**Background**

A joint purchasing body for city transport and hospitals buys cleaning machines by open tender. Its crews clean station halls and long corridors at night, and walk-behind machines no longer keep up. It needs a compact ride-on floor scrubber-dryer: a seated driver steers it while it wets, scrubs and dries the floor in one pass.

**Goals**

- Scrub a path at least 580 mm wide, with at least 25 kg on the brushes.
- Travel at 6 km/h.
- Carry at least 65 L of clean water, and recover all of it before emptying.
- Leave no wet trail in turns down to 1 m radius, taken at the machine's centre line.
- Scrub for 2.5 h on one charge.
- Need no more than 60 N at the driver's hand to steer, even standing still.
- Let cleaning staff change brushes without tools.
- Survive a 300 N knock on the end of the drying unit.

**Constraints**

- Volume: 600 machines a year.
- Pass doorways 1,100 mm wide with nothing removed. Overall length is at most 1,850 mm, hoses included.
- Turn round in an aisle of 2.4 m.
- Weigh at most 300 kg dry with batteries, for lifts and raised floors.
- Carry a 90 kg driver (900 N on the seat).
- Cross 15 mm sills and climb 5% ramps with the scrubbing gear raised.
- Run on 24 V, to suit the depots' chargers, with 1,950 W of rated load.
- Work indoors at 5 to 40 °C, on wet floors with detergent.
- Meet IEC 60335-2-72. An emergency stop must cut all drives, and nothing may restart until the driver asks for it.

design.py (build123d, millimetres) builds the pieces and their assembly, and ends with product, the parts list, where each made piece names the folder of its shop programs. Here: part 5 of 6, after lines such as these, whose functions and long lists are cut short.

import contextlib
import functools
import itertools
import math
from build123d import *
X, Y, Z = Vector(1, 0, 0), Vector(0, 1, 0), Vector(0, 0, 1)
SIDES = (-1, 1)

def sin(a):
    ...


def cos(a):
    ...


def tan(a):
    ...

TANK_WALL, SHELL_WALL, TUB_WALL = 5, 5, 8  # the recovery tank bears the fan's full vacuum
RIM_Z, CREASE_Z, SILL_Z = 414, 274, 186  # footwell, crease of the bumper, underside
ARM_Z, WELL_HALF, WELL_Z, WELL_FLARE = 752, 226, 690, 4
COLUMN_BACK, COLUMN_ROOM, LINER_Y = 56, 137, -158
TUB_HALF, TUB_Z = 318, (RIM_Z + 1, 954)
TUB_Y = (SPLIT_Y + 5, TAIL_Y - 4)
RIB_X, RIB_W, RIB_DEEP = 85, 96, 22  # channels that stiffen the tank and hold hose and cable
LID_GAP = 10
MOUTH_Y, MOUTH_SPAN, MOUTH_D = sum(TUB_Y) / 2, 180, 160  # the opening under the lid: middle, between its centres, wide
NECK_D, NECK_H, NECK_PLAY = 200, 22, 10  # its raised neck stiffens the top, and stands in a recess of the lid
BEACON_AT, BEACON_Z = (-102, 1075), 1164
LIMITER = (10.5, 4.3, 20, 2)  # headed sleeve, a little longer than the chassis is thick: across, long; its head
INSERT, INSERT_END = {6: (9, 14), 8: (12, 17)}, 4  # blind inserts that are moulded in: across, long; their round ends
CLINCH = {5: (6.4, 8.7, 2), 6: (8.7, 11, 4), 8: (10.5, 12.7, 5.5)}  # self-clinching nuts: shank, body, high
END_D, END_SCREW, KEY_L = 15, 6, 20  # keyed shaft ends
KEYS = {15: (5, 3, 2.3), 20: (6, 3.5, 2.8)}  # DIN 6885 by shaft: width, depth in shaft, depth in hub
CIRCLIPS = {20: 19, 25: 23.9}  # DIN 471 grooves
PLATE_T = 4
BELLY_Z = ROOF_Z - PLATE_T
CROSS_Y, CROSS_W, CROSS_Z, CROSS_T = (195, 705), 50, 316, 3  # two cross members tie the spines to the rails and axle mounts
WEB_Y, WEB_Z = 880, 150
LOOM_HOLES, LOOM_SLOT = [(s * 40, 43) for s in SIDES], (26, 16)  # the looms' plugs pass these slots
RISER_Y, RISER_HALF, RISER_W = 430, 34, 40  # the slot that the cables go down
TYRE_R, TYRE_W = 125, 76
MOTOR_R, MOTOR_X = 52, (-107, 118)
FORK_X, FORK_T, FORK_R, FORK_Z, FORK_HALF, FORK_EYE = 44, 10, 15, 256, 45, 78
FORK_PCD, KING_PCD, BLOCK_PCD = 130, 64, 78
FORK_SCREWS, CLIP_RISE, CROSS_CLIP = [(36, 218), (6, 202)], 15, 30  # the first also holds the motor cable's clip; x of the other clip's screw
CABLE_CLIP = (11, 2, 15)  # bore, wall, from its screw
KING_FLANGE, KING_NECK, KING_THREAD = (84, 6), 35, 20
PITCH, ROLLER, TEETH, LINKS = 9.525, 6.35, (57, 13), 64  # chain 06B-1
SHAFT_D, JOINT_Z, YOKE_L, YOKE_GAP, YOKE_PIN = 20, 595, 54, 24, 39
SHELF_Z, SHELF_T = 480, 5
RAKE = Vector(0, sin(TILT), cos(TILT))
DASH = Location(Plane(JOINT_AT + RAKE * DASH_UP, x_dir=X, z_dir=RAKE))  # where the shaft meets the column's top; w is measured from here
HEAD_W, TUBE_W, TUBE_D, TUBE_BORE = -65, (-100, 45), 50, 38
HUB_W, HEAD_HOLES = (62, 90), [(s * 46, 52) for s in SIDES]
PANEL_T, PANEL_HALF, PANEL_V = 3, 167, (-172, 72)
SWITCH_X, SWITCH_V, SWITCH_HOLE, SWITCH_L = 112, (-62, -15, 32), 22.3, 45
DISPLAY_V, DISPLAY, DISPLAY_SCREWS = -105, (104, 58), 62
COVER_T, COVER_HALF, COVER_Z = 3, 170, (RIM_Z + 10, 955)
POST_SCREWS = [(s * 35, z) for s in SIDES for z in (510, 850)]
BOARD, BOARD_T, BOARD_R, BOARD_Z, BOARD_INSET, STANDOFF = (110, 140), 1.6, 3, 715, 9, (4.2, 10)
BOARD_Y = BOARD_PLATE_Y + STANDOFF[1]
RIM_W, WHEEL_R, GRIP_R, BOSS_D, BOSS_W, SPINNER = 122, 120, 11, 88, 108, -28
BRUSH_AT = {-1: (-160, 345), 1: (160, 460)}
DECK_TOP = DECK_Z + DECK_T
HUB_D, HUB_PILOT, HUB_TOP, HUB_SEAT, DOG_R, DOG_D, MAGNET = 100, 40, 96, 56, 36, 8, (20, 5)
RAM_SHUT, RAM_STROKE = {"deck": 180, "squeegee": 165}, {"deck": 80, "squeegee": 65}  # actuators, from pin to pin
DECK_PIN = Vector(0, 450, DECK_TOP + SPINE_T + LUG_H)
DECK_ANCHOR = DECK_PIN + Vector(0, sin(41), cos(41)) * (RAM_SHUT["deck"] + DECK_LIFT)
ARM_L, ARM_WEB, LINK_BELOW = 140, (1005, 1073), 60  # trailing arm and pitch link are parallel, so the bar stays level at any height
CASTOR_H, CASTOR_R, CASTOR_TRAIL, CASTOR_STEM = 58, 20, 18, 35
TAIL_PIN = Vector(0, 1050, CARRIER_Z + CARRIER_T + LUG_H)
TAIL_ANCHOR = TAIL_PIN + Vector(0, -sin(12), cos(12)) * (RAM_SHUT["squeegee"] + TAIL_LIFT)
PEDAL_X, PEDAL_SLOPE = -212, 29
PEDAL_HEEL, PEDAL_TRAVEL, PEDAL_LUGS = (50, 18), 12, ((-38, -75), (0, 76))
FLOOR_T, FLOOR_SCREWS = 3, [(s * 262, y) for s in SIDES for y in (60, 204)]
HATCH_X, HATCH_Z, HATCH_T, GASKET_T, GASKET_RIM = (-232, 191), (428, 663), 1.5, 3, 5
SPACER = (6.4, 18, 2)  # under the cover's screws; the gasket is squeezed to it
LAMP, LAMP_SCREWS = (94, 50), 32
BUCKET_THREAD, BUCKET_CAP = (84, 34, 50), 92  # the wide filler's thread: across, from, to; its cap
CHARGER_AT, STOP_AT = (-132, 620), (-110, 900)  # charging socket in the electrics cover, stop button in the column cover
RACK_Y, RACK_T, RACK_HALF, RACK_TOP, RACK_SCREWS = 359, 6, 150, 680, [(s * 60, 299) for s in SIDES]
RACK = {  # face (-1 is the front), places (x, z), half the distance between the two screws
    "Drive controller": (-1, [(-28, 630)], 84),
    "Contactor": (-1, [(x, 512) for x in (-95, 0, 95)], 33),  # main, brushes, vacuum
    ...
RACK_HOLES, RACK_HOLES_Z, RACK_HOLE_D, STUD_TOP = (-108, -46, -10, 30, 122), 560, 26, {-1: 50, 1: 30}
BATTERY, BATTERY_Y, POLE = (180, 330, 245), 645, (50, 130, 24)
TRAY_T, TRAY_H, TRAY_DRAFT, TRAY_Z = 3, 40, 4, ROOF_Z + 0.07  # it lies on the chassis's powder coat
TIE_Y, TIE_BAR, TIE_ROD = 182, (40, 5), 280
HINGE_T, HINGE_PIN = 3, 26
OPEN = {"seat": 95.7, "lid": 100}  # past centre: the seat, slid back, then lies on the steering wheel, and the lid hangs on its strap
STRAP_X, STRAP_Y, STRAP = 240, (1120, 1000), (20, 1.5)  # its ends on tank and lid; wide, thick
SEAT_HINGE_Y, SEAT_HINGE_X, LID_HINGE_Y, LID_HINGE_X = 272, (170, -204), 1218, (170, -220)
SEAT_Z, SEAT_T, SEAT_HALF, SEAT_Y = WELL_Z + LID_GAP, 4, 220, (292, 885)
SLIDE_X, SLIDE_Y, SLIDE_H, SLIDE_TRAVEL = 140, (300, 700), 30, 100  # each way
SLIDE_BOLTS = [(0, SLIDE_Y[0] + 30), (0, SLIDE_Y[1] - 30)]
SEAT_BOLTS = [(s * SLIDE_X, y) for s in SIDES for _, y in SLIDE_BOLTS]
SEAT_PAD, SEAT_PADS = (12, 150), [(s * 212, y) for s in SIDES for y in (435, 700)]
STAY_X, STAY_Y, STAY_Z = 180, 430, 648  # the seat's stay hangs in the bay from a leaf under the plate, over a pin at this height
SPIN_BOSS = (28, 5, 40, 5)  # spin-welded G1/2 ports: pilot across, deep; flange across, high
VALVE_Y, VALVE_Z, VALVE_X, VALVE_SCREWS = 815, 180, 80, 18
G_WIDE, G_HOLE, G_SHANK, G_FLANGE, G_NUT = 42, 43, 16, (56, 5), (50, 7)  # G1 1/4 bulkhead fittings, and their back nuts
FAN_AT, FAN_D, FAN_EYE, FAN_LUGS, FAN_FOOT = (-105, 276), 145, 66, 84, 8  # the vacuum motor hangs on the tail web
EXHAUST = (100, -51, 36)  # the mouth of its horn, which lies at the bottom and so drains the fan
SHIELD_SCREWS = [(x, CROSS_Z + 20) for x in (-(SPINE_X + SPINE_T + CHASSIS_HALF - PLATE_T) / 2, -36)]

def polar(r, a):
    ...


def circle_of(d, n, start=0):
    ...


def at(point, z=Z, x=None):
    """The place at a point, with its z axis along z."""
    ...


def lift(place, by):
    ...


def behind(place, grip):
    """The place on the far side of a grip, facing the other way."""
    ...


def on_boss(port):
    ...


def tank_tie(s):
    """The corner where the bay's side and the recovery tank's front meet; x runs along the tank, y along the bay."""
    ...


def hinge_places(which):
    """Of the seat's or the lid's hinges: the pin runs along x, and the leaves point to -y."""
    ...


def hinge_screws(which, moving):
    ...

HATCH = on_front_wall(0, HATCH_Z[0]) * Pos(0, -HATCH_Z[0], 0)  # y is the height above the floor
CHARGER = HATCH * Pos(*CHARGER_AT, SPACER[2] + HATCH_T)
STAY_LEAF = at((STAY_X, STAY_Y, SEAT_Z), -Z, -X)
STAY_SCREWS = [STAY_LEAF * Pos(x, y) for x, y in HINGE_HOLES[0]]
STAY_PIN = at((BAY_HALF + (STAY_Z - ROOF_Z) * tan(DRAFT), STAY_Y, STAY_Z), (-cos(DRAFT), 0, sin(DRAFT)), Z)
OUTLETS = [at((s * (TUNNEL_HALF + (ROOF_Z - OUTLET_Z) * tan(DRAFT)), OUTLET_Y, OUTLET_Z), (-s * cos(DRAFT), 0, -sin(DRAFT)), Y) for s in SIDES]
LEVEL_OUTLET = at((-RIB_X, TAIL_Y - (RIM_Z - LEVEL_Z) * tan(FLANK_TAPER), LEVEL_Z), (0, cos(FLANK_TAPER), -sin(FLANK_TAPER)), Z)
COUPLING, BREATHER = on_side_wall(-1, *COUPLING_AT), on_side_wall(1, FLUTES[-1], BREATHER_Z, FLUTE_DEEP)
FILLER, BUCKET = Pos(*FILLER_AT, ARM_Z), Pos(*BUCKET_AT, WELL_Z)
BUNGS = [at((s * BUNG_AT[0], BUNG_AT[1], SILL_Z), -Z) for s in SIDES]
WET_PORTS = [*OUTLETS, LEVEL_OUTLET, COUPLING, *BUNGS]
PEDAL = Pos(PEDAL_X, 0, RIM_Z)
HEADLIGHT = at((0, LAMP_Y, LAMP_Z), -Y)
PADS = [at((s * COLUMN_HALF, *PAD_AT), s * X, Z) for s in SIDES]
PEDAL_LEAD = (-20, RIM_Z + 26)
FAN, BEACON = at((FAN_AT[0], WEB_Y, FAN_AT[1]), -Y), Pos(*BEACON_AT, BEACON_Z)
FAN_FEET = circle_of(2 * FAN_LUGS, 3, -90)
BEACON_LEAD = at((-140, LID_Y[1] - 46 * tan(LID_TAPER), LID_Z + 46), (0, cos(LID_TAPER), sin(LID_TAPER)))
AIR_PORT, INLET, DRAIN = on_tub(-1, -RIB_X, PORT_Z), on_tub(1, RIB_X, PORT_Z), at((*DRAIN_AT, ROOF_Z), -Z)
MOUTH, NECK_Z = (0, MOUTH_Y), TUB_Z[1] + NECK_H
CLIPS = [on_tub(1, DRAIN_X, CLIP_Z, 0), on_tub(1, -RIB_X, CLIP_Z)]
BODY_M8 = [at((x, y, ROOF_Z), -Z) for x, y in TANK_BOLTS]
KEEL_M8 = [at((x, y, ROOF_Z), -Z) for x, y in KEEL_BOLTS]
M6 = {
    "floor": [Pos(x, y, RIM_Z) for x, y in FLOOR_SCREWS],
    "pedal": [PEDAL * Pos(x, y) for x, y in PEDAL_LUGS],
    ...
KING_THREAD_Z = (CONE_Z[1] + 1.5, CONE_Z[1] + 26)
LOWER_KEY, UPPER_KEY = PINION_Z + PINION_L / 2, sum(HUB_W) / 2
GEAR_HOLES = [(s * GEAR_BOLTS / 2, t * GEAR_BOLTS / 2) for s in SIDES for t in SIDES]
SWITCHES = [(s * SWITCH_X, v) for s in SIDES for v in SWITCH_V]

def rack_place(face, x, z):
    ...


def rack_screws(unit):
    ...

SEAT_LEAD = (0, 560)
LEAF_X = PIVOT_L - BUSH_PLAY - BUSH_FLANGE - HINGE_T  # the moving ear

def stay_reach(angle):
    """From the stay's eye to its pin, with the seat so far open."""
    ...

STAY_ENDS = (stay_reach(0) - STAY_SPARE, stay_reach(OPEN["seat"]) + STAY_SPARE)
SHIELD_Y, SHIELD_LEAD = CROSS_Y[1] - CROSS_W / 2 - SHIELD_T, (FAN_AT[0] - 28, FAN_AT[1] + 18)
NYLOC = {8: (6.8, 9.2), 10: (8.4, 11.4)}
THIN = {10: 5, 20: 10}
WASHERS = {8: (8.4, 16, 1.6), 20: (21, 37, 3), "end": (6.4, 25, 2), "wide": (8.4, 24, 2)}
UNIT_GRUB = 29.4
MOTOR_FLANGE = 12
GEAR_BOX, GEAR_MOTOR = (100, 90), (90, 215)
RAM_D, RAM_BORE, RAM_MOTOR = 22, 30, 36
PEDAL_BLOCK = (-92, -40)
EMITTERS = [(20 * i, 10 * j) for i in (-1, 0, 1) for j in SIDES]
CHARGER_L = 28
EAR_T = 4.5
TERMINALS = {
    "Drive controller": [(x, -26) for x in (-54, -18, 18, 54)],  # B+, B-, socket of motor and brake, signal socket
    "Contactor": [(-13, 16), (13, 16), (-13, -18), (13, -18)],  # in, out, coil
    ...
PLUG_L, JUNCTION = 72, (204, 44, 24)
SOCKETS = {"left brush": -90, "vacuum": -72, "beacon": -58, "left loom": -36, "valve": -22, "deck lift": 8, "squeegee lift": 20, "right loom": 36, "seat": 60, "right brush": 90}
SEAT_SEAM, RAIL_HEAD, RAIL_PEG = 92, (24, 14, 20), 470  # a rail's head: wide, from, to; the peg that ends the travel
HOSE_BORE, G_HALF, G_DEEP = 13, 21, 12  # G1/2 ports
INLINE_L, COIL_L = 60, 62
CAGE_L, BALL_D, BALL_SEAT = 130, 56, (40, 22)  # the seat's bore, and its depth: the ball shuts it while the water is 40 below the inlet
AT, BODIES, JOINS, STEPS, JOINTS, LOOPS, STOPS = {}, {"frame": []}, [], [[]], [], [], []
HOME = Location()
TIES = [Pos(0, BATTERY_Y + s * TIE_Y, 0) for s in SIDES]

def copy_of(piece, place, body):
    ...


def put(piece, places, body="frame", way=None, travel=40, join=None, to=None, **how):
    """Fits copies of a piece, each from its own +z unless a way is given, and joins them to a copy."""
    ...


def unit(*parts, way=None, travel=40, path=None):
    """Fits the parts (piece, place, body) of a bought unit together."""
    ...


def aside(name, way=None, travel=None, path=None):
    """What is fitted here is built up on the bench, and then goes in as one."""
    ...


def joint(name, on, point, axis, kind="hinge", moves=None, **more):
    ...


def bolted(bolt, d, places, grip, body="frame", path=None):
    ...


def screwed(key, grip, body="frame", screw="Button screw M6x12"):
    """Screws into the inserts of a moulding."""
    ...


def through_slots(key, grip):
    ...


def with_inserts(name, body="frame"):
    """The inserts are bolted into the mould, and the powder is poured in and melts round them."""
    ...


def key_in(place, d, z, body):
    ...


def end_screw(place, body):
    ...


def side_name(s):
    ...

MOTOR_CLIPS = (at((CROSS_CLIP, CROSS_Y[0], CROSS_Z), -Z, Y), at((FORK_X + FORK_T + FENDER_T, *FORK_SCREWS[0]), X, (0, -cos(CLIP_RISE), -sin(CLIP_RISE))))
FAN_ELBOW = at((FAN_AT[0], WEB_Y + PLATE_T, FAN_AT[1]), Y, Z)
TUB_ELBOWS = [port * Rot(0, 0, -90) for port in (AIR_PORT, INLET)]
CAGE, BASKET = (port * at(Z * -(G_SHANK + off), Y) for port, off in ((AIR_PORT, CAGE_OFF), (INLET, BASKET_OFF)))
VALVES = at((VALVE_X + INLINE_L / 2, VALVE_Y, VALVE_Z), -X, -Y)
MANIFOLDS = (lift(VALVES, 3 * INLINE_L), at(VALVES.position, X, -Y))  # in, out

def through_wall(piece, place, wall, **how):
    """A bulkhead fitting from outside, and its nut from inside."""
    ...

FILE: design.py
def build_underside():
    through_wall("Hose elbow", FAN_ELBOW, PLATE_T)
    with aside("fan", path=[Y * -12, Z * -45, Y * -40, Z * -340]):
        motor, _ = unit(("Vacuum motor", FAN, "frame"), ("Impeller", FAN, "fan"))
        put("Fan gasket", FAN, way=Y, join="glue", to=motor)
    put("Button screw M6x12", [behind(FAN * Pos(x, y), PLATE_T) for x, y in FAN_FEET])
    put("Muffler", FAN * at(EXHAUST, X), path=[X * 25, Y * -60, Z * -300], join="clamp", to=motor)
    with aside("splash shield", path=[Y * -10, Z * -380]):
        shield = put("Splash shield", HOME)
        put("Lead grommet", at((SHIELD_LEAD[0], SHIELD_Y, SHIELD_LEAD[1]), -Y), join="press", to=shield)
    put("Flange screw M6x12", [at((x, SHIELD_Y, z), -Y) for x, z in SHIELD_SCREWS], travel=20)
    joint("fan", "frame", lift(FAN, 80).position, -Y)
    with aside("valves", -Y, 40):
        put("Solenoid valve", VALVES)
        put("Filter", lift(VALVES, INLINE_L))
        put("Shut-off valve", lift(VALVES, 2 * INLINE_L))
        put("Manifold", list(MANIFOLDS))
    put("Button screw M5x10", [at((VALVE_X + s * VALVE_SCREWS, WEB_Y + PLATE_T, VALVE_Z), Y) for s in SIDES])


def build_body():
    with aside("solution tank", Z, 900):
        tank = with_inserts("Solution tank")
        put("Tank boss", WET_PORTS, join="weld", to=tank)  # spin welds
        put("Bucket neck", BUCKET, join="weld", to=tank)
        for piece, ports in (("Outlet elbow", [LEVEL_OUTLET]), ("Fill coupling", [COUPLING]), ("Drain plug", BUNGS)):
            put(piece, [on_boss(port) for port in ports])
        put("Fill strainer", BUCKET, travel=120, join="rests", to="Bucket neck-1")
        put("Bucket cap", BUCKET)
        put("Breather", BREATHER, join="snap", to=tank)
        put("Filler neck", FILLER, join="snap", to=tank)
        put("Filler cap", FILLER)  # caps and plugs unscrew, and are drawn shut
    clamped = [lift(p, PLATE_T) for p in BODY_M8[:2]]
    put("Wide washer M8", clamped, travel=20)
    put("Cap screw M8x20", [lift(p, WASHERS["wide"][2]) for p in clamped], travel=24)
    for sliding, path in ((BODY_M8[2:4], [Z * -100, Y * 115, Z * -300]), (BODY_M8[4:], None)):
        put("Limiter", sliding, travel=20, path=path)
        put("Cap screw M8x20", [lift(p, LIMITER[1] + LIMITER[3]) for p in sliding], travel=24, path=path)
    for port in OUTLETS:
        put("Outlet elbow", on_boss(port), path=[port.z_axis.direction * 14, Y * 115, Z * -260])

    with aside("column", -Y, 300):
        shell = with_inserts("Column shell")
        put("Side pad", PADS, join="snap", to=shell)
        unit(("Headlight", HEADLIGHT, "frame"), ("Headlight lens", HEADLIGHT, "frame"), *[("Emitter", HEADLIGHT * Pos(x, y), "frame") for x, y in EMITTERS])
        put("Button screw M5x12", [behind(HEADLIGHT * Pos(s * LAMP_SCREWS, 0), SHELL_WALL) for s in SIDES])
    cover = at((0, COLUMN_BACK, 0), Y, -X)
    with aside("column cover", Y, 60):
        put("Column cover", cover)
        stop = cover * Pos(-STOP_AT[0], STOP_AT[1], COVER_T)
        put("Stop button", stop, travel=60)
        put("Switch nut", lift(stop, -COVER_T), way=-Y, travel=60)
    put("Button screw M6x12", [cover * Pos(x, z, COVER_T) for x, z in POST_SCREWS])
    through_slots("cover", COVER_T)
    with aside("panel", RAKE, 160):
        panel = put("Panel", DASH)
        put("Clinch nut M5", [DASH * at((s * DISPLAY_SCREWS, DISPLAY_V, 0), -Z) for s in SIDES], join="press", to=panel)
        controls = ("Horn button", "Start button", "Selector", "Selector", "Selector", "Key switch")  # horn, start, mode; flow, direction, key
        for piece, (x, v) in zip(controls, SWITCHES):
            put(piece, DASH * Pos(x, v, PANEL_T))
        put("Switch nut", [DASH * Pos(x, v) for x, v in SWITCHES], way=-RAKE)
        display = DASH * Pos(0, DISPLAY_V, PANEL_T)
        JOINS.append([*unit(("Display", display, "frame"), ("Screen", display, "frame")), "glue"])
        put("Button screw M5x10", [display * Pos(s * DISPLAY_SCREWS, 0, 4) for s in SIDES])
    through_slots("panel", PANEL_T)
    key_in(DASH, END_D, UPPER_KEY, "steering wheel")
    wheel = put("Steering wheel", DASH, "steering wheel", travel=60)
    end_screw(lift(DASH, HUB_W[1]), "steering wheel")
    put("Hub cap", lift(DASH, BOSS_W), "steering wheel", join="press", to=wheel)

    heel = PEDAL * Pos(0, *PEDAL_HEEL)
    base, treadle = unit(("Pedal base", PEDAL, "frame"), ("Treadle", heel * Rot(-PEDAL_SLOPE, 0, 0), "pedal"))
    screwed("pedal", 4)
    joint("pedal", "frame", heel.position, X, range=[0, PEDAL_TRAVEL], holds_by=[base, treadle])  # its own spring returns it
    STOPS.append({"joint": "pedal", "at": PEDAL_TRAVEL, "between": [treadle, base]})
    floor = put("Floor plate", Pos(0, 0, RIM_Z), path=[Z * 370, Y * 400])
    through_slots("floor", FLOOR_T)
    put("Mat", Pos(0, 0, RIM_Z + FLOOR_T), join="glue", to=floor)

    with aside("rack", Z, 330):
        rack = put("Controller plate", HOME)
        put("Snap bushing 26", [rack_place(-1, x, RACK_HOLES_Z) for x in RACK_HOLES], join="press", to=rack)
        for piece, (face, spots, _) in RACK.items():
            put(piece, [rack_place(face, x, z) for x, z in spots])
            put("Button screw M5x10", [lift(p, EAR_T) for p in rack_screws(piece)])
    put("Button screw M6x16", [lift(p, RACK_T) for p in M6["rack"]], travel=20)
    with aside("hatch", HATCH.z_axis.direction, 110):
        cover = put("Electrics cover", lift(HATCH, SPACER[2]))
        put("Cover gasket", HATCH, way=Y - Z, join="glue", to=cover)
        put("Seat seal", Pos(0, 0, WELL_Z + SPACER[2] + HATCH_T), join="glue", to=cover)
        put("Spacer", M6["hatch"], way=-HATCH.z_axis.direction)
        put("Charging socket", CHARGER)
        put("Switch nut", lift(CHARGER, -HATCH_T), way=-HATCH.z_axis.direction)
    through_slots("hatch", SPACER[2] + HATCH_T)


def hinged(which, **more):
    """Pins a seat or a lid, whose leaves are screwed on, to its fixed leaves."""
    for place in hinge_places(which):
        pin = place * at((0, 0, HINGE_PIN), X)
        put("Shoulder screw 10x10", pin, path=[pin.z_axis.direction * 24, place.y_axis.direction * 90])
        put("Lock nut M8", behind(pin, HINGE_T), path=[pin.z_axis.direction * -10.3, place.y_axis.direction * 60])
    joint(which, "frame", pin.position, -pin.z_axis.direction, range=[0, OPEN[which]], **more)


def moving_leaves(which):
    for k, place in enumerate(hinge_places(which)):
        with aside(f"{which} leaf {k + 1}", -Z, 60):
            leaf = put("Moving leaf", place, which)
            put("Bush 10", place * at((LEAF_X + HINGE_T, 0, HINGE_PIN), X), which, join="press", to=leaf)
    put("Button screw M6x12", [lift(p, HINGE_T) for p in hinge_screws(which, True)], which)

def build_rear():
    with aside("recovery tank", Z, 460):
        tub = with_inserts("Recovery tank")
        through_wall("Drain tail", DRAIN, TUB_WALL, travel=660)
        outlet, inlet = (through_wall("Hose elbow", p, TUB_WALL, path=[p.z_axis.direction * -110, Z * 120]) for p in TUB_ELBOWS)
        ball = lift(CAGE, 3 - CAGE_L + BALL_D / 2)
        with aside("float cage", path=[CAGE.y_axis.direction * 75, Z * 250]):
            cage, floater = unit(("Float cage", CAGE, "frame"), ("Float ball", ball, "float"))
            put("Float screen", CAGE, way=-CAGE.z_axis.direction, travel=120, join="press", to=cage)
        JOINS.append([cage, outlet, "press"])  # cage and basket pull out by hand, to be rinsed
        put("Basket", BASKET, path=[BASKET.y_axis.direction * 60, Z * 250], join="press", to=inlet)
        put("Mouth seal", Pos(*MOUTH, NECK_Z), join="snap", to=tub)
        put("Fixed leaf", hinge_places("lid"))
        screwed("tub hinges", HINGE_T)
        screwed("tub strap", STRAP[1])
        for piece, place, t in zip(("Drain cuff", "Tube clip"), CLIPS, (4, 3)):
            put(piece, place)
            put("Button screw M6x12", lift(place, t))
    rise = round(CAGE_L - 3 - BALL_SEAT[1] - (BALL_D + math.sqrt(BALL_D**2 - BALL_SEAT[0] ** 2)) / 2, 1)
    joint("float", "frame", ball.position, CAGE.z_axis.direction, "slide", range=[0, rise], holds_by="load")
    STOPS.extend({"joint": "float", "at": z, "between": [floater, cage]} for z in (0, rise))
    for piece, grip in (("Wide washer M8", PLATE_T), ("Cap screw M8x20", PLATE_T + WASHERS["wide"][2])):
        put(piece, [lift(p, grip) for p in KEEL_M8], path=[Z * -130, Y * 300])
    put("Tank bracket", [tank_tie(s) for s in SIDES], way=(0, -1, 0), travel=60)
    through_slots("bay", 3)
    through_slots("tub", 3)
    with aside("lid", Z, 180):
        with_inserts("Lid", "lid")
        unit(("Beacon base", BEACON, "lid"), ("Beacon lens", BEACON, "lid"))
        screwed("beacon", 4, "lid")
        moving_leaves("lid")
        screwed("lid strap", STRAP[1], "lid")
    hinged("lid")
    # With the lid open, the strap's keyholes are slipped over its two screws, and these tightened
    STEPS[-1].append({"put": [copy_of("Lid strap", Pos(STRAP_X, 0, TUB_Z[1]), "frame")], "in_place": "threaded"})

    tray = put("Battery tray", Pos(0, BATTERY_Y, TRAY_Z), travel=420, join="rests", to="Chassis plate-1")
    put("Battery", [Pos(s * (BATTERY[0] + 1) / 2, BATTERY_Y, TRAY_Z + TRAY_T) * Rot(0, 0, 90 - 90 * s) for s in SIDES], travel=420, join="rests", to=tray)
    top = TRAY_Z + TRAY_T + BATTERY[2]
    put("Battery bar", Pos(0, BATTERY_Y, top))
    put("Lock nut M8", [lift(p, top + TIE_BAR[1]) for p in TIES])
    put("Fixed leaf", hinge_places("seat"))
    screwed("seat", HINGE_T)
    ear = STAY_LEAF * at((-HINGE_T, 0, HINGE_PIN), -X)
    eye = lift(ear, (LIMITER[1] - HINGE_T) / 2).position
    put("Shoulder screw 10x16", STAY_PIN)
    with aside("seat", path=[Z * (STAY_ENDS[1] - stay_reach(0)), X * -16, Z * 140]):  # the stay's keyhole is slipped over its pin
        plate = put("Seat plate", Pos(0, 0, SEAT_Z), "seat")
        put("Clinch nut M6", [lift(p, -SEAT_T) * Rot(180, 0, 0) for p in hinge_screws("seat", True) + STAY_SCREWS], "seat", join="press", to=plate)
        put("Seat pad", [Pos(x, y, WELL_Z) for x, y in SEAT_PADS], "seat", way=-Z, join="glue", to=plate)
        moving_leaves("seat")
        floor = Pos(0, 0, SEAT_Z + SEAT_T)
        seat, rail, _ = unit(("Seat", floor, "seat slide"), *[("Seat rail", floor * Pos(s * SLIDE_X, 0), "seat") for s in SIDES])
        put("Button screw M8x16", [at((x, y, SEAT_Z), -Z) for x, y in SEAT_BOLTS], "seat")
        put("Fixed leaf", STAY_LEAF, "seat")
        put("Button screw M6x12", [lift(p, HINGE_T) for p in STAY_SCREWS], "seat")
        put("Seat stay", Pos(eye), "seat stay", way=X)
        put("Limiter", ear, "seat")
        bolted("Bolt M8x20", 8, [lift(ear, LIMITER[1] + LIMITER[3])], LIMITER[1] + LIMITER[3] + HINGE_T, "seat")
    hinged("seat", after={"seat slide": SLIDE_TRAVEL})
    joint("seat stay", "seat", eye, X)
    LOOPS.append({"between": ["seat stay", "frame"], "type": "slot", "at": [eye.X, STAY_Y, STAY_Z], "axis": list(X), "along": list(Z)})
    joint("seat slide", "seat", (floor * Pos(-SLIDE_X, RAIL_PEG, RAIL_HEAD[1])).position, Y, "slide", range=[-SLIDE_TRAVEL, SLIDE_TRAVEL], holds_by=[rail, seat])  # its own latch holds it
    STOPS.extend({"joint": "seat slide", "at": s * SLIDE_TRAVEL, "between": [seat, rail]} for s in SIDES)
    STOPS.append({"joint": "seat", "at": OPEN["seat"], "between": ["Seat-1", "Steering wheel-1"]})


def copies(piece, shape):
    return [place * shape for place in AT[piece]]


# ---------------------------------------------------------------- What is made and what is bought

S235, S355, ALLOY, STAINLESS = "mild steel S235", "structural steel S355", "aluminium 5052-H32", "stainless steel 304"
GREY, BLACK, ZINC = "#b4b9bd plastic", "black paint", "zinc steel"
MADE = {  # material, finish, pieces
    ("HDPE", GREY): ("Solution tank", "Column shell", "Recovery tank", "Lid"),
    (S235, BLACK): (
        "Chassis plate", "Spine", "Pivot plate", "Cross tie", "Outrigger", "Anchor tab", "Axle mount", "Tail web", "Rear axle", "Steering post", "Board plate", "Bearing shelf", "Head plate", "Column tube",
        "Deck plate", "Cradle", "Lift lug", "Link", "Link web", "Left guard", "Right guard", "Battery bar", "Tyre guard",
        "Swing post", "Hinge bar", "Trailing arm", "Rocker", "Rocker tube", "Rocker pin", "Spring peg", "Carrier"),
    (S355, BLACK): ("Swing fin", "Swing step", "Swing stop"),
    (S355, ZINC): ("Wheel fork",),
    (S235, ZINC): ("Bearing block", "Stop sleeve", "Front strip", "Left strip", "Right strip", "Tank bracket", "Controller plate"),
    (S355, "chrome"): ("Anti-tip leg",),
    (S235, "chrome"): ("Leg flange",),
    ("steel C45", ZINC): ("Kingpin", "Steering sprocket", "Lower shaft", "Upper shaft", "Clevis pin"),
    (STAINLESS, "stainless steel"): ("Front band", "Rear band", "Fixed leaf", "Moving leaf", "Seat stay", "Centring spring", "Down spring"),
    (ALLOY, "#1c262b paint"): ("Panel", "Seat plate", "Splash shield"),
    (ALLOY, "#b4b9bd paint"): ("Column cover", "Electrics cover"),
    (ALLOY, "aluminium"): ("Floor plate",),
    ("aluminium 6061-T6", "aluminium"): ("Brush hub",),
    ("aluminium A356", BLACK): ("Squeegee body",),
    ("rubber NR", "#c8323c rubber"): ("Front blade", "Rear blade", "Right skirt"),  # 40 Shore A
    ("rubber NR", "black rubber"): ("Front skirt", "Left skirt", "Leg boot", "Seat pad"),
    ("foam", "black rubber"): ("Cover gasket", "Fan gasket", "Seat seal"),  # closed-cell EPDM sponge
    ("rubber EPDM", "#c6cacc rubber"): ("Mat",),
    ("PA6", "#20262a plastic"): ("Roller",),
    ("ABS", "black plastic"): ("Battery tray",),
    ("FR4", "green"): ("Main board",),
}


def thread(d, start, end, male=False, pitch=None):
    return {"male": male, "d": d, "pitch": pitch or {5: 0.8, 6: 1, 8: 1.25, 10: 1.5}[d], "from": list(start), "to": list(end)}


def upright(d, points, z0, z1, male=False, pitch=None):
    return [thread(d, (x, y, z0), (x, y, z1), male, pitch) for x, y in points]


def bought(name, material, finish, grams, *threads, **more):
    return {"bought": name, "material": material, "finish": finish, "grams": grams, **({"threads": [t for some in threads for t in some]} if threads else {}), **more}


MIDDLE = [(0, 0)]
WHEEL_DRIVE = "wheel drive unit 250 x 76: 24 V 600 W permanent-magnet motor, gearing 22:1, spring brake"
GEARMOTOR = "right-angle DC gear motor 24 V 400 W, 16:1, 165 rpm, shaft 20"
VACUUM = "two-stage bypass vacuum motor 24 V 500 W, 145 across, 125 mbar, tangential exhaust, own cooling fan, thermal cut-out"
ACTUATOR = "electric linear actuator 24 V, 1500 N, 8 mm/s, stroke {}, self-locking, pull only (the rod floats inward), with end switches"
BRUSH, CASTOR, REAR_WHEEL = "disc brush 330, PP bristles, steel ring on a sponge cushion", "swivel castor 40 x 18, stem M10 x 35, 30 kg", "solid wheel 230 x 70 for bearings 6205"
FLANGED, TAPER, CARDAN = "two-bolt flange bearing for a 20 shaft, cast housing, centres 90", "tapered roller bearing, ISO 355 series 3CC, bore 25, outside 52", "universal joint DIN 808, bore 20, 40 x 108"
LED_LAMP, FLASHER, FOOT_PEDAL = "LED headlight 24 V 6 W, 94 x 50, IP67", "amber LED beacon 24 V 3 W, 58 across", "floor accelerator pedal, Hall sensor 0.5-4.5 V and a separate enable switch that is open at rest, with return spring"
COLOUR_DISPLAY, FLOAT, FILL = "panel display 4.3 in, 5 V 2 W, serial", "float shut-off, ball 56 in cage, push-in stub 32", "tank filler 34 with vented screw cap"
SLIDING_SEAT, WIDE_FILL = f"driver's seat on latching slides, travel {2 * SLIDE_TRAVEL}, vinyl on foam and steel pan, with seat switch", "spin-weld filler neck 84 with screw cap"
BARREL = upright(22, MIDDLE, -13, -0.5, True, 1.5)
G_MALE, G_FAR, G_NEAR = (upright(G_HALF, MIDDLE, *span, 1.814) for span in ((-G_DEEP, 0, True), (INLINE_L, INLINE_L - G_DEEP - 2, False), (0, G_DEEP + 2, False)))
G_BULKHEAD = upright(G_WIDE, MIDDLE, 0, -G_SHANK, True, 2.309)
BOUGHT = {
    # Screws that have no lock nut are bought with a locking patch, DIN 267-28, which their names leave out
    **{f"{name} M{d}x{length}": {"bought": f"{norm} M{d}x{length}"} for name, norm, sizes in (
        ("Bolt", "ISO4017", ((6, 16), (8, 16), (8, 20), (8, 25), (10, 30))),
        ("Cap screw", "ISO4762", ((8, 20), (8, 25), (10, 40))),
        ("Button screw", "ISO7380", ((3, 6), (5, 10), (5, 12), (5, 16), (6, 12), (6, 16), (8, 16)))) for d, length in sizes},
    **{f"Lock nut M{d}": {"bought": f"ISO7040 M{d}"} for d in NYLOC},
    "Nut M8": {"bought": "ISO4032 M8"},
    **{f"Thin nut M{d}": {"bought": f"ISO4035 M{d}" + "x1.5" * (d == 20)} for d in THIN},
    **{f"Washer M{d}": {"bought": f"ISO7089 M{d}"} for d in (8, 20)},
    **{f"Spring pin {d}x{n}": bought(f"roll pin DIN 1481, {d} across, {n} long, stainless", STAINLESS, "stainless steel", round(0.004 * d * d * n, 1)) for d, n in ((6, 20), (6, 40), (8, 20))},
    **{f"Bearing {size} {ring} ring": {"bought": f"BEARING {size}"} for size in (6004, 6205) for ring in ("inner", "outer")},
    **{f"Shoulder screw 10x{n}": bought(f"shoulder screw 10 x {n}, M8, ISO 7379, 12.9", "steel", "blackened steel", 14 + 0.6 * n, upright(8, MIDDLE, -2.8, -13, True)) for n in (10, 16)},
    **{f"Key {w}x{KEY_L}": bought(f"parallel key DIN6885 A {w} x {w} x {KEY_L}, steel C45", "steel C45", "steel", 0.15 * w * w) for w, _, _ in KEYS.values()},
    **{f"Circlip {d}": bought(f"shaft circlip DIN 471 {d} x 1.2, groove {groove} x 1.3", "spring steel", "blackened steel", 2, flexible=True) for d, groove in CIRCLIPS.items()},
    **{f"Insert M{d}": bought(f"blind knurled and grooved mould-in insert M{d}, {across} x {length}", "brass", "brass", d - 2, upright(d, MIDDLE, 0, 2.5 - length)) for d, (across, length) in INSERT.items()},
    "Set screw": {"bought": "ISO4026 M6x5"},
    "Tie rod": {"bought": f"ROD M8x{TIE_ROD}"},
    "Standoff": {"bought": "STANDOFF M3x10"},
    "E-clip": {"bought": "DIN6799 8", "flexible": True},
    "Magnet": {"bought": "MAGNET 20x5"},
    "Flange screw M6x12": bought("flanged button head screw M6, 12 long, flange 13.6, ISO 7380-2", "steel", "blackened steel", 4, upright(6, MIDDLE, 0, -12, True)),
    "Wide washer M8": bought("wide washer M8, 24 x 2, ISO 7093", "zinc steel", ZINC, 6),
    "Limiter": bought("headed spacer sleeve for M8, 10.5 x 4.3, head 20 x 2", "zinc steel", ZINC, 5),
    "End washer": bought("penny washer M6, 25 x 2", "zinc steel", ZINC, 7),
    "Spacer": bought("nylon spacer for M6, 18 across, 2 high", "PA6", "black plastic", 0.5),
    "Bush 10": bought("flanged composite bush 10 x 12 x 9, flange 18", "steel", "grey steel", 3),
    "Bush 16": bought("flanged plastic plain bearing 16 x 18 x 6, flange 24", "acetal", "dark grey plastic", 1),
    "Bush 20": bought("flanged plastic plain bearing 20 x 23 x 16, flange 30", "acetal", "dark grey plastic", 3),
    "Grease cap": bought("push-in rubber grease cap 52, deep", "rubber NBR", "black rubber", 20),
    "Shaft seal": bought("lip seal DIN 3760 A, shaft 35, bore 52", "rubber NBR", "black rubber", 15),
    "Bearing 30205 cup": bought(TAPER, "steel", "steel", 50),
    "Bearing 30205 cone": bought(TAPER, "steel", "steel", 100),
    "Bearing unit housing": bought(FLANGED, "cast iron", "dark blue paint", 388),
    "Bearing unit ring": bought(FLANGED, "steel", "steel", 72, [thread(6, (0, -14.1, UNIT_GRUB), (0, -SHAFT_D / 2, UNIT_GRUB))]),
    "Chain": bought(f"roller chain 06B-1, simplex, {LINKS} pitches", "steel", "grey steel", 250),
    "Pinion": bought("sprocket 06B-1, 13 teeth, bore 15, keyway 5", "steel C45", "steel", 100),
    "Joint yoke": bought(CARDAN, "steel", "steel", 290),
    "Joint cross": bought(CARDAN, "steel", "steel", 50),
    "Steering wheel": bought("steering wheel 262 with spinner knob, polyurethane on steel, bore 15 keyed", "polyurethane", "#111213 plastic", 800),
    "Hub cap": bought("domed push-in cap 60", "PP", "#111213 plastic", 12),
    "Drive motor": bought(WHEEL_DRIVE, "aluminium", "#5c6166 paint", 7500, upright(8, circle_of(FORK_PCD, 6), FORK_X, FORK_X - MOTOR_FLANGE)),
    "Drive wheel": bought(WHEEL_DRIVE, "polyurethane", "#121316 rubber", 6000),
    "Rear wheel centre": bought(REAR_WHEEL, "PA6", "black plastic", 750),
    "Rear tyre": bought(REAR_WHEEL, "rubber", "#55595c rubber", 1400),
    "Wheel cap": bought("domed push-in cap 52", "PP", "black plastic", 10),
    "Gearmotor": bought(GEARMOTOR, "aluminium", BLACK, 5400, upright(8, GEAR_HOLES, 0, 16)),
    "Gearmotor shaft": bought(GEARMOTOR, "steel", "steel", 400, upright(END_SCREW, MIDDLE, HUB_SEAT + 0.5, HUB_SEAT + 18)),
    "Brush block": bought(BRUSH, "PP", "black plastic", 700),
    "Brush ring": bought(BRUSH, "zinc steel", ZINC, 90),
    "Brush cushion": bought(BRUSH, "foam", "black rubber", 6),
    "Bristles": bought(BRUSH, "PP", "#d9565c plastic", 350),
    "Actuator case": bought(ACTUATOR.format(RAM_STROKE["deck"]), "aluminium", "aluminium", 730),
    "Short actuator case": bought(ACTUATOR.format(RAM_STROKE["squeegee"]), "aluminium", "aluminium", 700),
    "Actuator rod": bought(ACTUATOR.format(RAM_STROKE["deck"]), "stainless steel", "stainless steel", 165),
    "Short actuator rod": bought(ACTUATOR.format(RAM_STROKE["squeegee"]), "stainless steel", "stainless steel", 150),
    "Pitch link": bought(f"turnbuckle M10 with fork ends and lock nuts, pins 10, centres {ARM_L} +-8, stainless", STAINLESS, "stainless steel", 230),
    "Star knob": bought("star knob 40, M8x20 stud, DIN 6336", "PA6", "black plastic", 30, upright(8, MIDDLE, 0, -20, True)),
    "Castor head": bought(CASTOR, "zinc steel", ZINC, 49, upright(10, MIDDLE, 0, CASTOR_STEM, True)),
    "Castor fork": bought(CASTOR, "zinc steel", ZINC, 48),
    "Castor wheel": bought(CASTOR, "rubber", "grey", 22),
    "Latch": bought("weld-on toggle latch 75, stainless", STAINLESS, "stainless steel", 27),
    "Latch catch": bought("weld-on catch plate for toggle latch 75, stainless", STAINLESS, "stainless steel", 5),
    "Pedal base": bought(FOOT_PEDAL, "aluminium", "#8a8f93 paint", 330),
    "Treadle": bought(FOOT_PEDAL, "aluminium", "aluminium", 170),
    "Headlight": bought(LED_LAMP, "aluminium", BLACK, 90, upright(5, [(s * LAMP_SCREWS, 0) for s in SIDES], 0, 8.5)),
    "Headlight lens": bought(LED_LAMP, "PC", "#0e5a55 plastic", 13),
    "Emitter": bought(LED_LAMP, "PC", "#dff5ef plastic", 0.4),
    "Beacon base": bought(FLASHER, "ABS", "black plastic", 60),
    "Beacon lens": bought(FLASHER, "PC", "#e07a10 plastic", 40),
    "Stop button": bought("emergency stop switch 22 mm, 40 mm head, twist release, 24 V 5 A", "PA6", "red plastic", 45, BARREL),
    **{f"{name} button": bought(f"sealed push switch 22 mm, momentary, 24 V 5 A, {colour}", "PA6", f"{colour} plastic", 25, BARREL) for name, colour in (("Horn", "black"), ("Start", "green"))},
    "Charging socket": bought("sealed charging socket 22 mm with cap, 24 V 25 A, fused, third pin for drive inhibit", "PA6", "black plastic", 40, BARREL),
    "Selector": bought("sealed selector switch 22 mm, 3 positions, 24 V 5 A", "PA6", "black plastic", 28, BARREL),
    "Key switch": bought("sealed key switch 22 mm, 2 positions, 24 V 10 A", "zinc", "chrome", 60, BARREL),
    "Switch nut": bought("thin brass nut M22 x 1.5, 26 across flats", "brass", "brass", 8, upright(22, MIDDLE, 0, -5, False, 1.5)),
    **{f"Clinch nut M{d}": {"bought": f"CLINCH M{d}"} for d in (5, 6)},
    "Clinch nut M8": bought("self-clinching nut M8 for a hole of 10.5", "zinc steel", ZINC, 3.5, upright(8, MIDDLE, CLINCH[8][2], -0.9)),
    "Display": bought(COLOUR_DISPLAY, "ABS", "black plastic", 110),
    "Screen": bought(COLOUR_DISPLAY, "glass", "#16304f plastic", 25),
    "Drive controller": bought("drive controller 24 V 90 A for permanent-magnet motors, with brake output and enable input", "aluminium", "black plastic", 600),
    "Contactor": bought("DC contactor 24 V 125 A, coil 0.4 A", "PA6", "black plastic", 280),
    **{f"{load} breaker": bought(f"resettable breaker 24 V {amps} A", "PA6", "black plastic", 50) for load, amps in (("Brush", 22), ("Vacuum", 25))},
    "Main fuse": bought("bolt-in fuse 100 A in holder", "PA6", "black plastic", 80),
    "Junction box": bought("junction box with ten keyed sockets, 24 V 100 A, and a control fuse 15 A", "PA6", "grey plastic", 220),
    "Snap bushing 26": bought(f"nylon snap bushing for cables, hole {RACK_HOLE_D}", "PA6", "black plastic", 1),
    "Lead grommet": bought(f"split grommet for a cable of 8, hole {RACK_HOLE_D}", "PA6", "black plastic", 4),
    "Loom grommet": bought("split oval grommet for a slot of 26 x 16", "PA6", "black plastic", 1),
    "Riser grommet": bought("oval rubber grommet for a slot of 108 x 40", "rubber EPDM", "black rubber", 8),
    "Cable clip": bought("P-clip 11 mm, nylon", "PA6", "black plastic", 2),
    "Battery plug": bought("battery connector pair 120 A", "PC", "red plastic", 200),
    "Battery": bought("lithium iron phosphate battery 12 V 150 Ah, for two in series, with its own cut-off for 150 A, at most 330 x 180 x 269", "PP", "#33373b plastic", 17000),
    "Seat": bought(SLIDING_SEAT, "steel", "#5a5f63 plastic", 5500),
    "Seat rail": bought(SLIDING_SEAT, "steel", BLACK, 450, upright(8, SLIDE_BOLTS, 0, 16)),
    "Tank boss": bought("spin-weld tank boss G1/2, flange 40", "HDPE", "black plastic", 6, upright(G_HALF, MIDDLE, SPIN_BOSS[3], -SPIN_BOSS[1], False, 1.814)),
    "Outlet elbow": bought("swivel hose elbow G1/2 with EPDM O-ring, hose 13", "PP", "black plastic", 12, G_MALE),
    "Drain plug": bought("wing plug G1/2 with EPDM O-ring", "PP", "black plastic", 9, G_MALE),
    "Bucket neck": bought(WIDE_FILL, "HDPE", "black plastic", 65, upright(BUCKET_THREAD[0], MIDDLE, *BUCKET_THREAD[1:], True, 4)),
    "Bucket cap": bought(WIDE_FILL, "PP", "#2a2d30 plastic", 35, upright(BUCKET_THREAD[0], MIDDLE, *BUCKET_THREAD[1:], False, 4)),
    "Fill strainer": bought("drop-in strainer cup for a filler neck 84, 20 mesh", "PP", "white plastic", 20),
    "Tank elbow": bought("push-in tank elbow 16 with seal, hose 13", "PP", "black plastic", 10),
    "Manifold": bought("two-way hose manifold G1/2, hose 13", "PP", "black plastic", 20, G_MALE),
    "Shut-off valve": bought("mini ball valve G1/2, male to female", "PP", "grey plastic", 60, G_MALE, G_FAR),
    "Filter": bought("line strainer G1/2, 80 mesh", "PP", "black plastic", 80, G_MALE, G_FAR),
    "Solenoid valve": bought("water solenoid valve G1/2, 24 V 8 W, closed at rest, for gravity feed", "PA6", "black plastic", 220, G_NEAR, G_FAR,
                             [thread(5, (VALVE_Y - WEB_Y, 0, z), (VALVE_Y - WEB_Y + 8, 0, z)) for z in (INLINE_L / 2 + s * VALVE_SCREWS for s in SIDES)]),
    "Breather": bought("push-in tank vent and overflow 26, bore 20, with seal and splash flap", "PP", "black plastic", 4),
    "Filler neck": bought(FILL, "PP", "black plastic", 6, upright(30, MIDDLE, 3, -10, False, 2)),
    "Filler cap": bought(FILL, "PP", "#2a2d30 plastic", 10, upright(30, MIDDLE, 3, -8, True, 2)),
    "Fill coupling": bought("self-sealing quick-fill coupling G1/2 with EPDM O-ring", "PP", "black plastic", 20, G_MALE),
    "Side pad": bought("push-in rubber bumper 72 x 26", "rubber EPDM", "black rubber", 11),
    "Hose elbow": bought("bulkhead elbow G1 1/4 with EPDM washer, hose 38", "PP", "black plastic", 55, G_BULKHEAD),
    "Drain tail": bought("bulkhead hose tail G1 1/4 with EPDM washer, hose 38", "PP", "black plastic", 28, G_BULKHEAD),
    "Back nut": bought("back nut G1 1/4, 50 across flats", "PP", "black plastic", 5, upright(G_WIDE, MIDDLE, 0, G_NUT[1], False, 2.309)),
    "Suction cuff": bought("hose cuff 38, bent 45 degrees, with worm-drive clip", "rubber EPDM", "black rubber", 70),
    "Drain cuff": bought("drain hose cuff 38 with plug and hanger", "PP", "black plastic", 110),
    "Tube clip": bought("P-clip 18 mm, nylon", "PA6", "black plastic", 3),
    "Mouth seal": bought("push-on hollow lid seal, joined to a ring for an opening of 340 x 160", "rubber EPDM", "black rubber", 80),
    "Lid strap": bought("check strap, polyester webbing 20 with a keyhole tab at each end", "fabric", "black fabric", 9),
    "Basket": bought("strainer basket 100, push-in stub 32", "PP", "yellow plastic", 70),
    "Float cage": bought(FLOAT, "PP", "white plastic", 150),
    "Float ball": bought(FLOAT, "PP", "white plastic", 15),
    "Float screen": bought("push-on lint screen for a float cage 66, 40 mesh", "PP", "white plastic", 18),
    "Muffler": bought("exhaust silencer and diffuser 60 x 130, foam-lined, cuff 38 with worm-drive clip", "PP", "black plastic", 70),
    "Vacuum motor": bought(VACUUM, "steel", ZINC, 2100, upright(6, FAN_FEET, 0, FAN_FOOT)),
    "Impeller": bought(VACUUM, "aluminium", "aluminium", 100),
}


def made_pieces():
    pieces = {name: {"folder": name.lower().replace(" ", "_").replace("-", "_"), "material": material, "finish": finish} for (material, finish), names in MADE.items() for name in names}
    pieces["Kingpin"]["threads"] = upright(KING_THREAD, MIDDLE, *KING_THREAD_Z, True, 1.5)
    return pieces


# ---------------------------------------------------------------- Cables and hoses

RED, SHEATH, SLACK = "red rubber", "black rubber", "slack"


def cable(d, finish, *way, radius=5):
    """A way through corners, rounded to so many diameters. A body's name says what carries the points after it; toward a slack point the cable only bows."""
    body, bodies, points = "frame", [], []
    for item in way:
        if isinstance(item, str):
            body = item
        else:
            bodies.append(body)
            points.append(Vector(item))
    legs = [b - a for a, b in zip(points, points[1:])]
    turns = [0, *[tan(u.get_angle(v) / 2) * (body != SLACK) for u, v, body in zip(legs, legs[1:], bodies[1:])], 0]
    fits = [(leg.length - 1) / (turns[k] + turns[k + 1] + 1e-9) for k, leg in enumerate(legs)]
    through = [(bodies[0], points[0], legs[0])]
    for k in range(1, len(legs)):
        back = min(radius * d, fits[k - 1], fits[k]) * turns[k]
        if back > 0.1:
            through += [(bodies[k], points[k] + leg.normalized() * s * back, leg) for s, leg in zip(SIDES, legs[k - 1 : k + 1])]
        elif bodies[k] != SLACK:
            through.append((bodies[k], points[k], legs[k]))
    through.append((bodies[-1], points[-1], legs[-1]))
    return {"d": d, "finish": finish, "through": [[body, [round(v, 2) for v in p], [round(v, 4) for v in leg.normalized()]] for body, p, leg in through]}


FRONT_Y, REAR_Y = RACK_Y - STUD_TOP[-1], RACK_Y + RACK_T + STUD_TOP[1]


def terminals(unit, k=0):
    face, spots, _ = RACK[unit]
    return [(rack_place(face, *spots[k]) * Pos(x, y, STUD_TOP[face])).position for x, y in TERMINALS[unit]]


def socket(name):
    """A socket of the junction box, and the corner behind it."""
    z = RACK["Junction box"][1][0][1]
    return (SOCKETS[name], REAR_Y, z), (SOCKETS[name], RISER_Y + 2, z)


def power_cables():
    plus, minus, _, signal = terminals("Drive controller")
    charge = [(CHARGER * Pos(*polar(9.5, a), 4 - CHARGER_L)).position for a in (-90, -20, 40)]  # plus, minus, inhibit
    main, brushes, vacuum = (terminals("Contactor", k) for k in range(3))
    breakers = [terminals("Brush breaker", 0), terminals("Brush breaker", 1), terminals("Vacuum breaker")]
    fuse_in, fuse_out = terminals("Main fuse")
    (plug_x, plug_z), z, (a, b, _, c, e) = RACK["Battery plug"][1][0], RACK_HOLES_Z, RACK_HOLES
    left, right, upper, lower = plug_x - PLUG_L / 2, plug_x + PLUG_L / 2, plug_z + 12, plug_z - 12
    pole_x, pole_z, (near, far) = (BATTERY[0] + 1) / 2 + POLE[0], TRAY_Z + TRAY_T + BATTERY[2] + POLE[2], (BATTERY_Y + s * POLE[1] for s in SIDES)
    box_y, box_z, over = RACK_Y + RACK_T + 14, RACK["Junction box"][1][0][1] + JUNCTION[1] / 2, FRONT_Y - 14
    return [
        cable(9, SHEATH, (-pole_x, far, pole_z), (0, far, pole_z + 25), (pole_x, far, pole_z)),
        cable(9, RED, (pole_x, near, pole_z), (pole_x, near - 50, upper), (pole_x, REAR_Y, upper), (right, REAR_Y, upper)),
        cable(9, SHEATH, (-pole_x, near, pole_z), (-pole_x, 465, pole_z + 6), (right + 36, 465, pole_z + 6), (right + 36, REAR_Y, lower), (right, REAR_Y, lower)),
        cable(9, RED, (left, REAR_Y, upper), fuse_in),
        cable(9, RED, fuse_out, (a, REAR_Y + 4, z), (a, FRONT_Y, z), main[0]),
        cable(9, RED, main[1], plus),
        cable(9, SHEATH, (left, REAR_Y, lower), (b, REAR_Y + 4, lower), (b, REAR_Y + 4, z), (b, FRONT_Y, z), minus),
        cable(7, RED, main[1], (-48, over, main[1].Z), brushes[0]),
        cable(5, RED, brushes[0], (35, over - 14, main[1].Z), vacuum[0]),
        cable(6, RED, brushes[1], (74, FRONT_Y, z - 6), (74, FRONT_Y, breakers[1][0].Z), breakers[1][0]),
        cable(5, RED, breakers[1][0], (breakers[0][0] + breakers[1][0]) / 2 - Y * 8, breakers[0][0]),
        cable(5, RED, vacuum[1], breakers[2][0]),
        cable(5, RED, breakers[0][1], (142, FRONT_Y, breakers[0][1].Z), (142, FRONT_Y, z), (e + 4, 345, z), (e + 4, box_y + 10, z), (96, box_y, box_z + 22), (96, box_y, box_z)),
        cable(5, RED, breakers[1][1], (134, FRONT_Y, breakers[1][1].Z), (134, FRONT_Y, z + 7), (e, 345, z + 7), (e, box_y + 16, z + 7), (88, box_y, box_z + 22), (88, box_y, box_z)),
        cable(5, RED, breakers[2][1], (e - 4, FRONT_Y, z), (e - 4, box_y + 8, z), (80, box_y, box_z + 22), (80, box_y, box_z)),
        cable(9, SHEATH, (left, box_y, lower), (b + 18, box_y, lower), (b + 18, box_y, box_z)),
        cable(4, RED, fuse_out, (a - 30, REAR_Y, upper - 30), (a - 20, REAR_Y, z), (a + 14, box_y, box_z + 18), (a + 14, box_y, box_z)),
        cable(5, SHEATH, signal, (c - 4, FRONT_Y, z), (c - 4, box_y + 4, z), (c - 4, box_y, box_z)),
        # The coils share their plus, from RUN, and each has its own return
        cable(4, RED, (c + 14, box_y, box_z), (c + 5, box_y + 4, z), (c + 5, 335, z), (62, 335, z - 35), (62, FRONT_Y, vacuum[2].Z), vacuum[2]),
        *[cable(3, RED, one[2], (one[2] + other[2]) / 2 - Y * 14, other[2]) for one, other in ((vacuum, brushes), (brushes, main))],
        *[cable(3, SHEATH, (c - 22 + 5 * k, box_y, box_z), (c - 4 + 4 * k, box_y - 4, z - 7), (c - 4 + 4 * k, 342, z - 7), (44 + 4 * k, 330, z - 45), (44 + 4 * k, FRONT_Y - 4, coil.Z - 24 - 4 * k), (coil.X, FRONT_Y - 4, coil.Z - 24 - 4 * k), coil)
          for k, coil in enumerate((main[3], brushes[3], vacuum[3]))],
        cable(5, RED, charge[0], charge[0] - Z * 50, main[0]),
        cable(5, SHEATH, charge[1], charge[1] + X * 50, minus),
        cable(3, SHEATH, charge[2], charge[2] + X * 130, signal),
    ]

def load_cables():
    """Cable ties hold the fixed runs to the chassis, and are not drawn."""
    motor, z, low = terminals("Drive controller")[2], RACK_HOLES_Z, BELLY_Z - 32
    bore, t, reach = CABLE_CLIP
    tie, clip = ((place * Pos(0, -reach, t + bore / 2)).position for place in MOTOR_CLIPS)
    rise = Vector(0, cos(CLIP_RISE), sin(CLIP_RISE))
    # Between its two clips 345 hang in a sleeved loop behind the tyre guard, and full lock takes 320
    bight = [tie - Y * 50, (-32, 132, 264), (-27, 144, 200), (34, 140, 195), clip + rise * 65]
    knee = clip - rise * 48
    ways = [cable(bore, SHEATH, motor, (motor.X, FRONT_Y, z), (motor.X, RISER_Y, z), (motor.X, RISER_Y, low), tie + Y * 70, tie, *bight, "steering", clip, knee, (knee.X, knee.Y, TYRE_R + MOTOR_R - 2), radius=3.6)]
    for s, (x, y) in BRUSH_AT.items():
        start, corner = socket(f"{side_name(s)} brush")
        cap = Vector(x, y + GEAR_MOTOR[1] - 12, DECK_TOP + 52 + GEAR_MOTOR[0] / 2)
        ways.append(cable(9, SHEATH, start, (s * 108, 445, corner[2]), (s * 112, 445, low - 6), (s * 116, 490, low - 6), (x + s * 30, cap.Y, low + 6), "deck", cap + Z * 12, cap))  # its last bend hangs free, and follows the deck
    ram, tail = (at(anchor, pin - anchor) for anchor, pin in ((DECK_ANCHOR, DECK_PIN), (TAIL_ANCHOR, TAIL_PIN)))
    x, under, duck = SOCKETS["deck lift"], BELLY_Z - 9, CROSS_Z - 8
    ways.append(cable(5, SHEATH, *socket("deck lift"), (x, RISER_Y + 2, low), (x, 470, low), SLACK, (RAM_MOTOR, 500, under), "deck actuator", (ram * Pos(RAM_MOTOR, 19, 37)).position))
    x = SOCKETS["squeegee lift"]  # behind the tail web its lead hangs in a free loop
    ways.append(cable(5, SHEATH, *socket("squeegee lift"), (x, RISER_Y + 2, under), (46, 520, under), (46, SHIELD_Y - 50, under), (46, SHIELD_Y - 14, duck), (46, 760, duck), (60, WEB_Y - 20, 300), (60, WEB_Y + 10, 300), (84, 950, 230), "squeegee actuator", (tail * Pos(RAM_MOTOR, 19, 37)).position))
    x = SOCKETS["valve"]
    ways.append(cable(4, SHEATH, *socket("valve"), (x, RISER_Y + 2, under), (x, SHIELD_Y - 50, under), (0, SHIELD_Y - 14, duck), (20, VALVE_Y - 48, duck), (VALVE_X, VALVE_Y - 48, 250), (VALVE_X, VALVE_Y - 48, VALVE_Z + 18)))
    start, corner = socket("vacuum")
    end = Vector(SHIELD_LEAD[0], WEB_Y - 138, SHIELD_LEAD[1])
    ways.append(cable(8, SHEATH, start, (start[0], 462, corner[2]), (-140, 462, 420), (-140, 462, under), (-140, 590, under), end - Y * 100, end, radius=3.6))
    high, channel, top, lead = WELL_Z - 12, (-RIB_X - RIB_W / 2 + 4, TUB_Y[0] + 12), TUB_Z[1] + LID_GAP / 2, BEACON_LEAD.position
    x, beside = SOCKETS["beacon"], -(MOUTH_SPAN + NECK_D) / 2 - 13
    ways.append(cable(4, SHEATH, *socket("beacon"), (x, RISER_Y + 2, high), (*channel, high), (*channel, top), (beside, 990, top), (beside, 1100, top), (lead.X, LID_HINGE_Y - 6, top), SLACK, (lead.X, 1280, top), (lead.X, 1280, lead.Z), "lid", lead, (lead.X, lead.Y - 40, lead.Z), (*BEACON_AT, BEACON_Z - 60), (*BEACON_AT, BEACON_Z)))
    x, gap, pan = SOCKETS["seat"], SEAT_Z - 4, SEAT_Z + SEAT_T + SLIDE_H
    # The seat switch's lead lies in two free loops: one under the plate for the hinge, and one under the pan for the slides
    ways.append(cable(
        4, SHEATH, *socket("seat"), (x, RISER_Y + 2, gap - 18), (160, RISER_Y + 2, gap - 18), (160, 380, gap - 8), "seat", (0, 380, gap), (*SEAT_LEAD, gap), (*SEAT_LEAD, pan - 16),
        (100, SEAT_LEAD[1], pan - 16), "seat slide", (100, RAIL_PEG, pan - 16), (0, RAIL_PEG, pan - 16), (0, RAIL_PEG, pan)))
    return ways


PLUGS = {"left loom": (-26, -1), "right loom": (26, -1), "left panel": (-36, 1), "right panel": (36, 1), "display": (-17, 1), "pedal": (17, 1), "headlight": (0, 1)}  # on the board: x, lower or upper edge
PLUG_INSET = 22


def board_plug(name):
    """A plug on the board, and the corner behind it."""
    x, edge = PLUGS[name]
    face = Vector(x, BOARD_Y + BOARD_T, BOARD_Z + edge * (BOARD[1] / 2 - PLUG_INSET))
    return face, face + Y * (44 if edge < 0 else 26)


def column_cables():
    ways, low = [], BELLY_Z - 50
    for s, (x, y), way_up in zip(SIDES, LOOM_HOLES, HEAD_HOLES):
        start, corner = socket(f"{side_name(s)} loom")
        plug, front = board_plug(f"{side_name(s)} loom")
        ways.append(cable(12, SHEATH, start, (x, RISER_Y + 9, corner[2]), (x, RISER_Y + 9, low), (x - s * 4, y, low), (x - s * 4, y, RIM_Z), (plug.X, front.Y, SHELF_Z + 20), front, plug, radius=3.7))
        blocks = [(DASH * Pos(s * SWITCH_X, v, PANEL_T - SWITCH_L)).position for v in SWITCH_V[::-1]]
        plug, front = board_plug(f"{side_name(s)} panel")
        hole = [(DASH * Pos(*way_up, w)).position for w in (HEAD_W - 40, HEAD_W + 26)]
        ways.append(cable(6, SHEATH, plug, front, *hole, blocks[0] + RAKE * 4 - X * s * 7))
        ways += [cable(4, SHEATH, a, (a + b) / 2 - RAKE * 10, b) for a, b in zip(blocks, blocks[1:])]
    stop = Vector(STOP_AT[0], COLUMN_BACK + COVER_T - SWITCH_L, STOP_AT[1])
    ways.append(cable(4, SHEATH, stop, stop - Y * 24, (DASH * Pos(-SWITCH_X, SWITCH_V[1], PANEL_T - SWITCH_L)).position))
    plug, front = board_plug("display")
    ways.append(cable(5, SHEATH, plug, front + Y * 6, (-24, front.Y, 830), *[(DASH * Pos(-30, DISPLAY_V, w)).position for w in (-90, PANEL_T - 20)]))
    plug, front = board_plug("pedal")
    y, z = PEDAL_LEAD
    ways.append(cable(4, SHEATH, (PEDAL_X, PEDAL_BLOCK[1], z), (PEDAL_X, y, z), (12, y, z), (12, front.Y, BOARD_Z), front, plug))
    plug, front = board_plug("headlight")
    lamp = (HEADLIGHT * Pos(0, 14)).position
    ways.append(cable(4, SHEATH, lamp, (0, LINER_Y + 6, lamp.Z), (0, LINER_Y + 6, RIM_Z + 14), (-45, -90, SHELF_Z - 35), (-45, 10, SHELF_Z - 10), (0, front.Y, BOARD_Z - 30), front, plug, radius=3.6))
    return ways
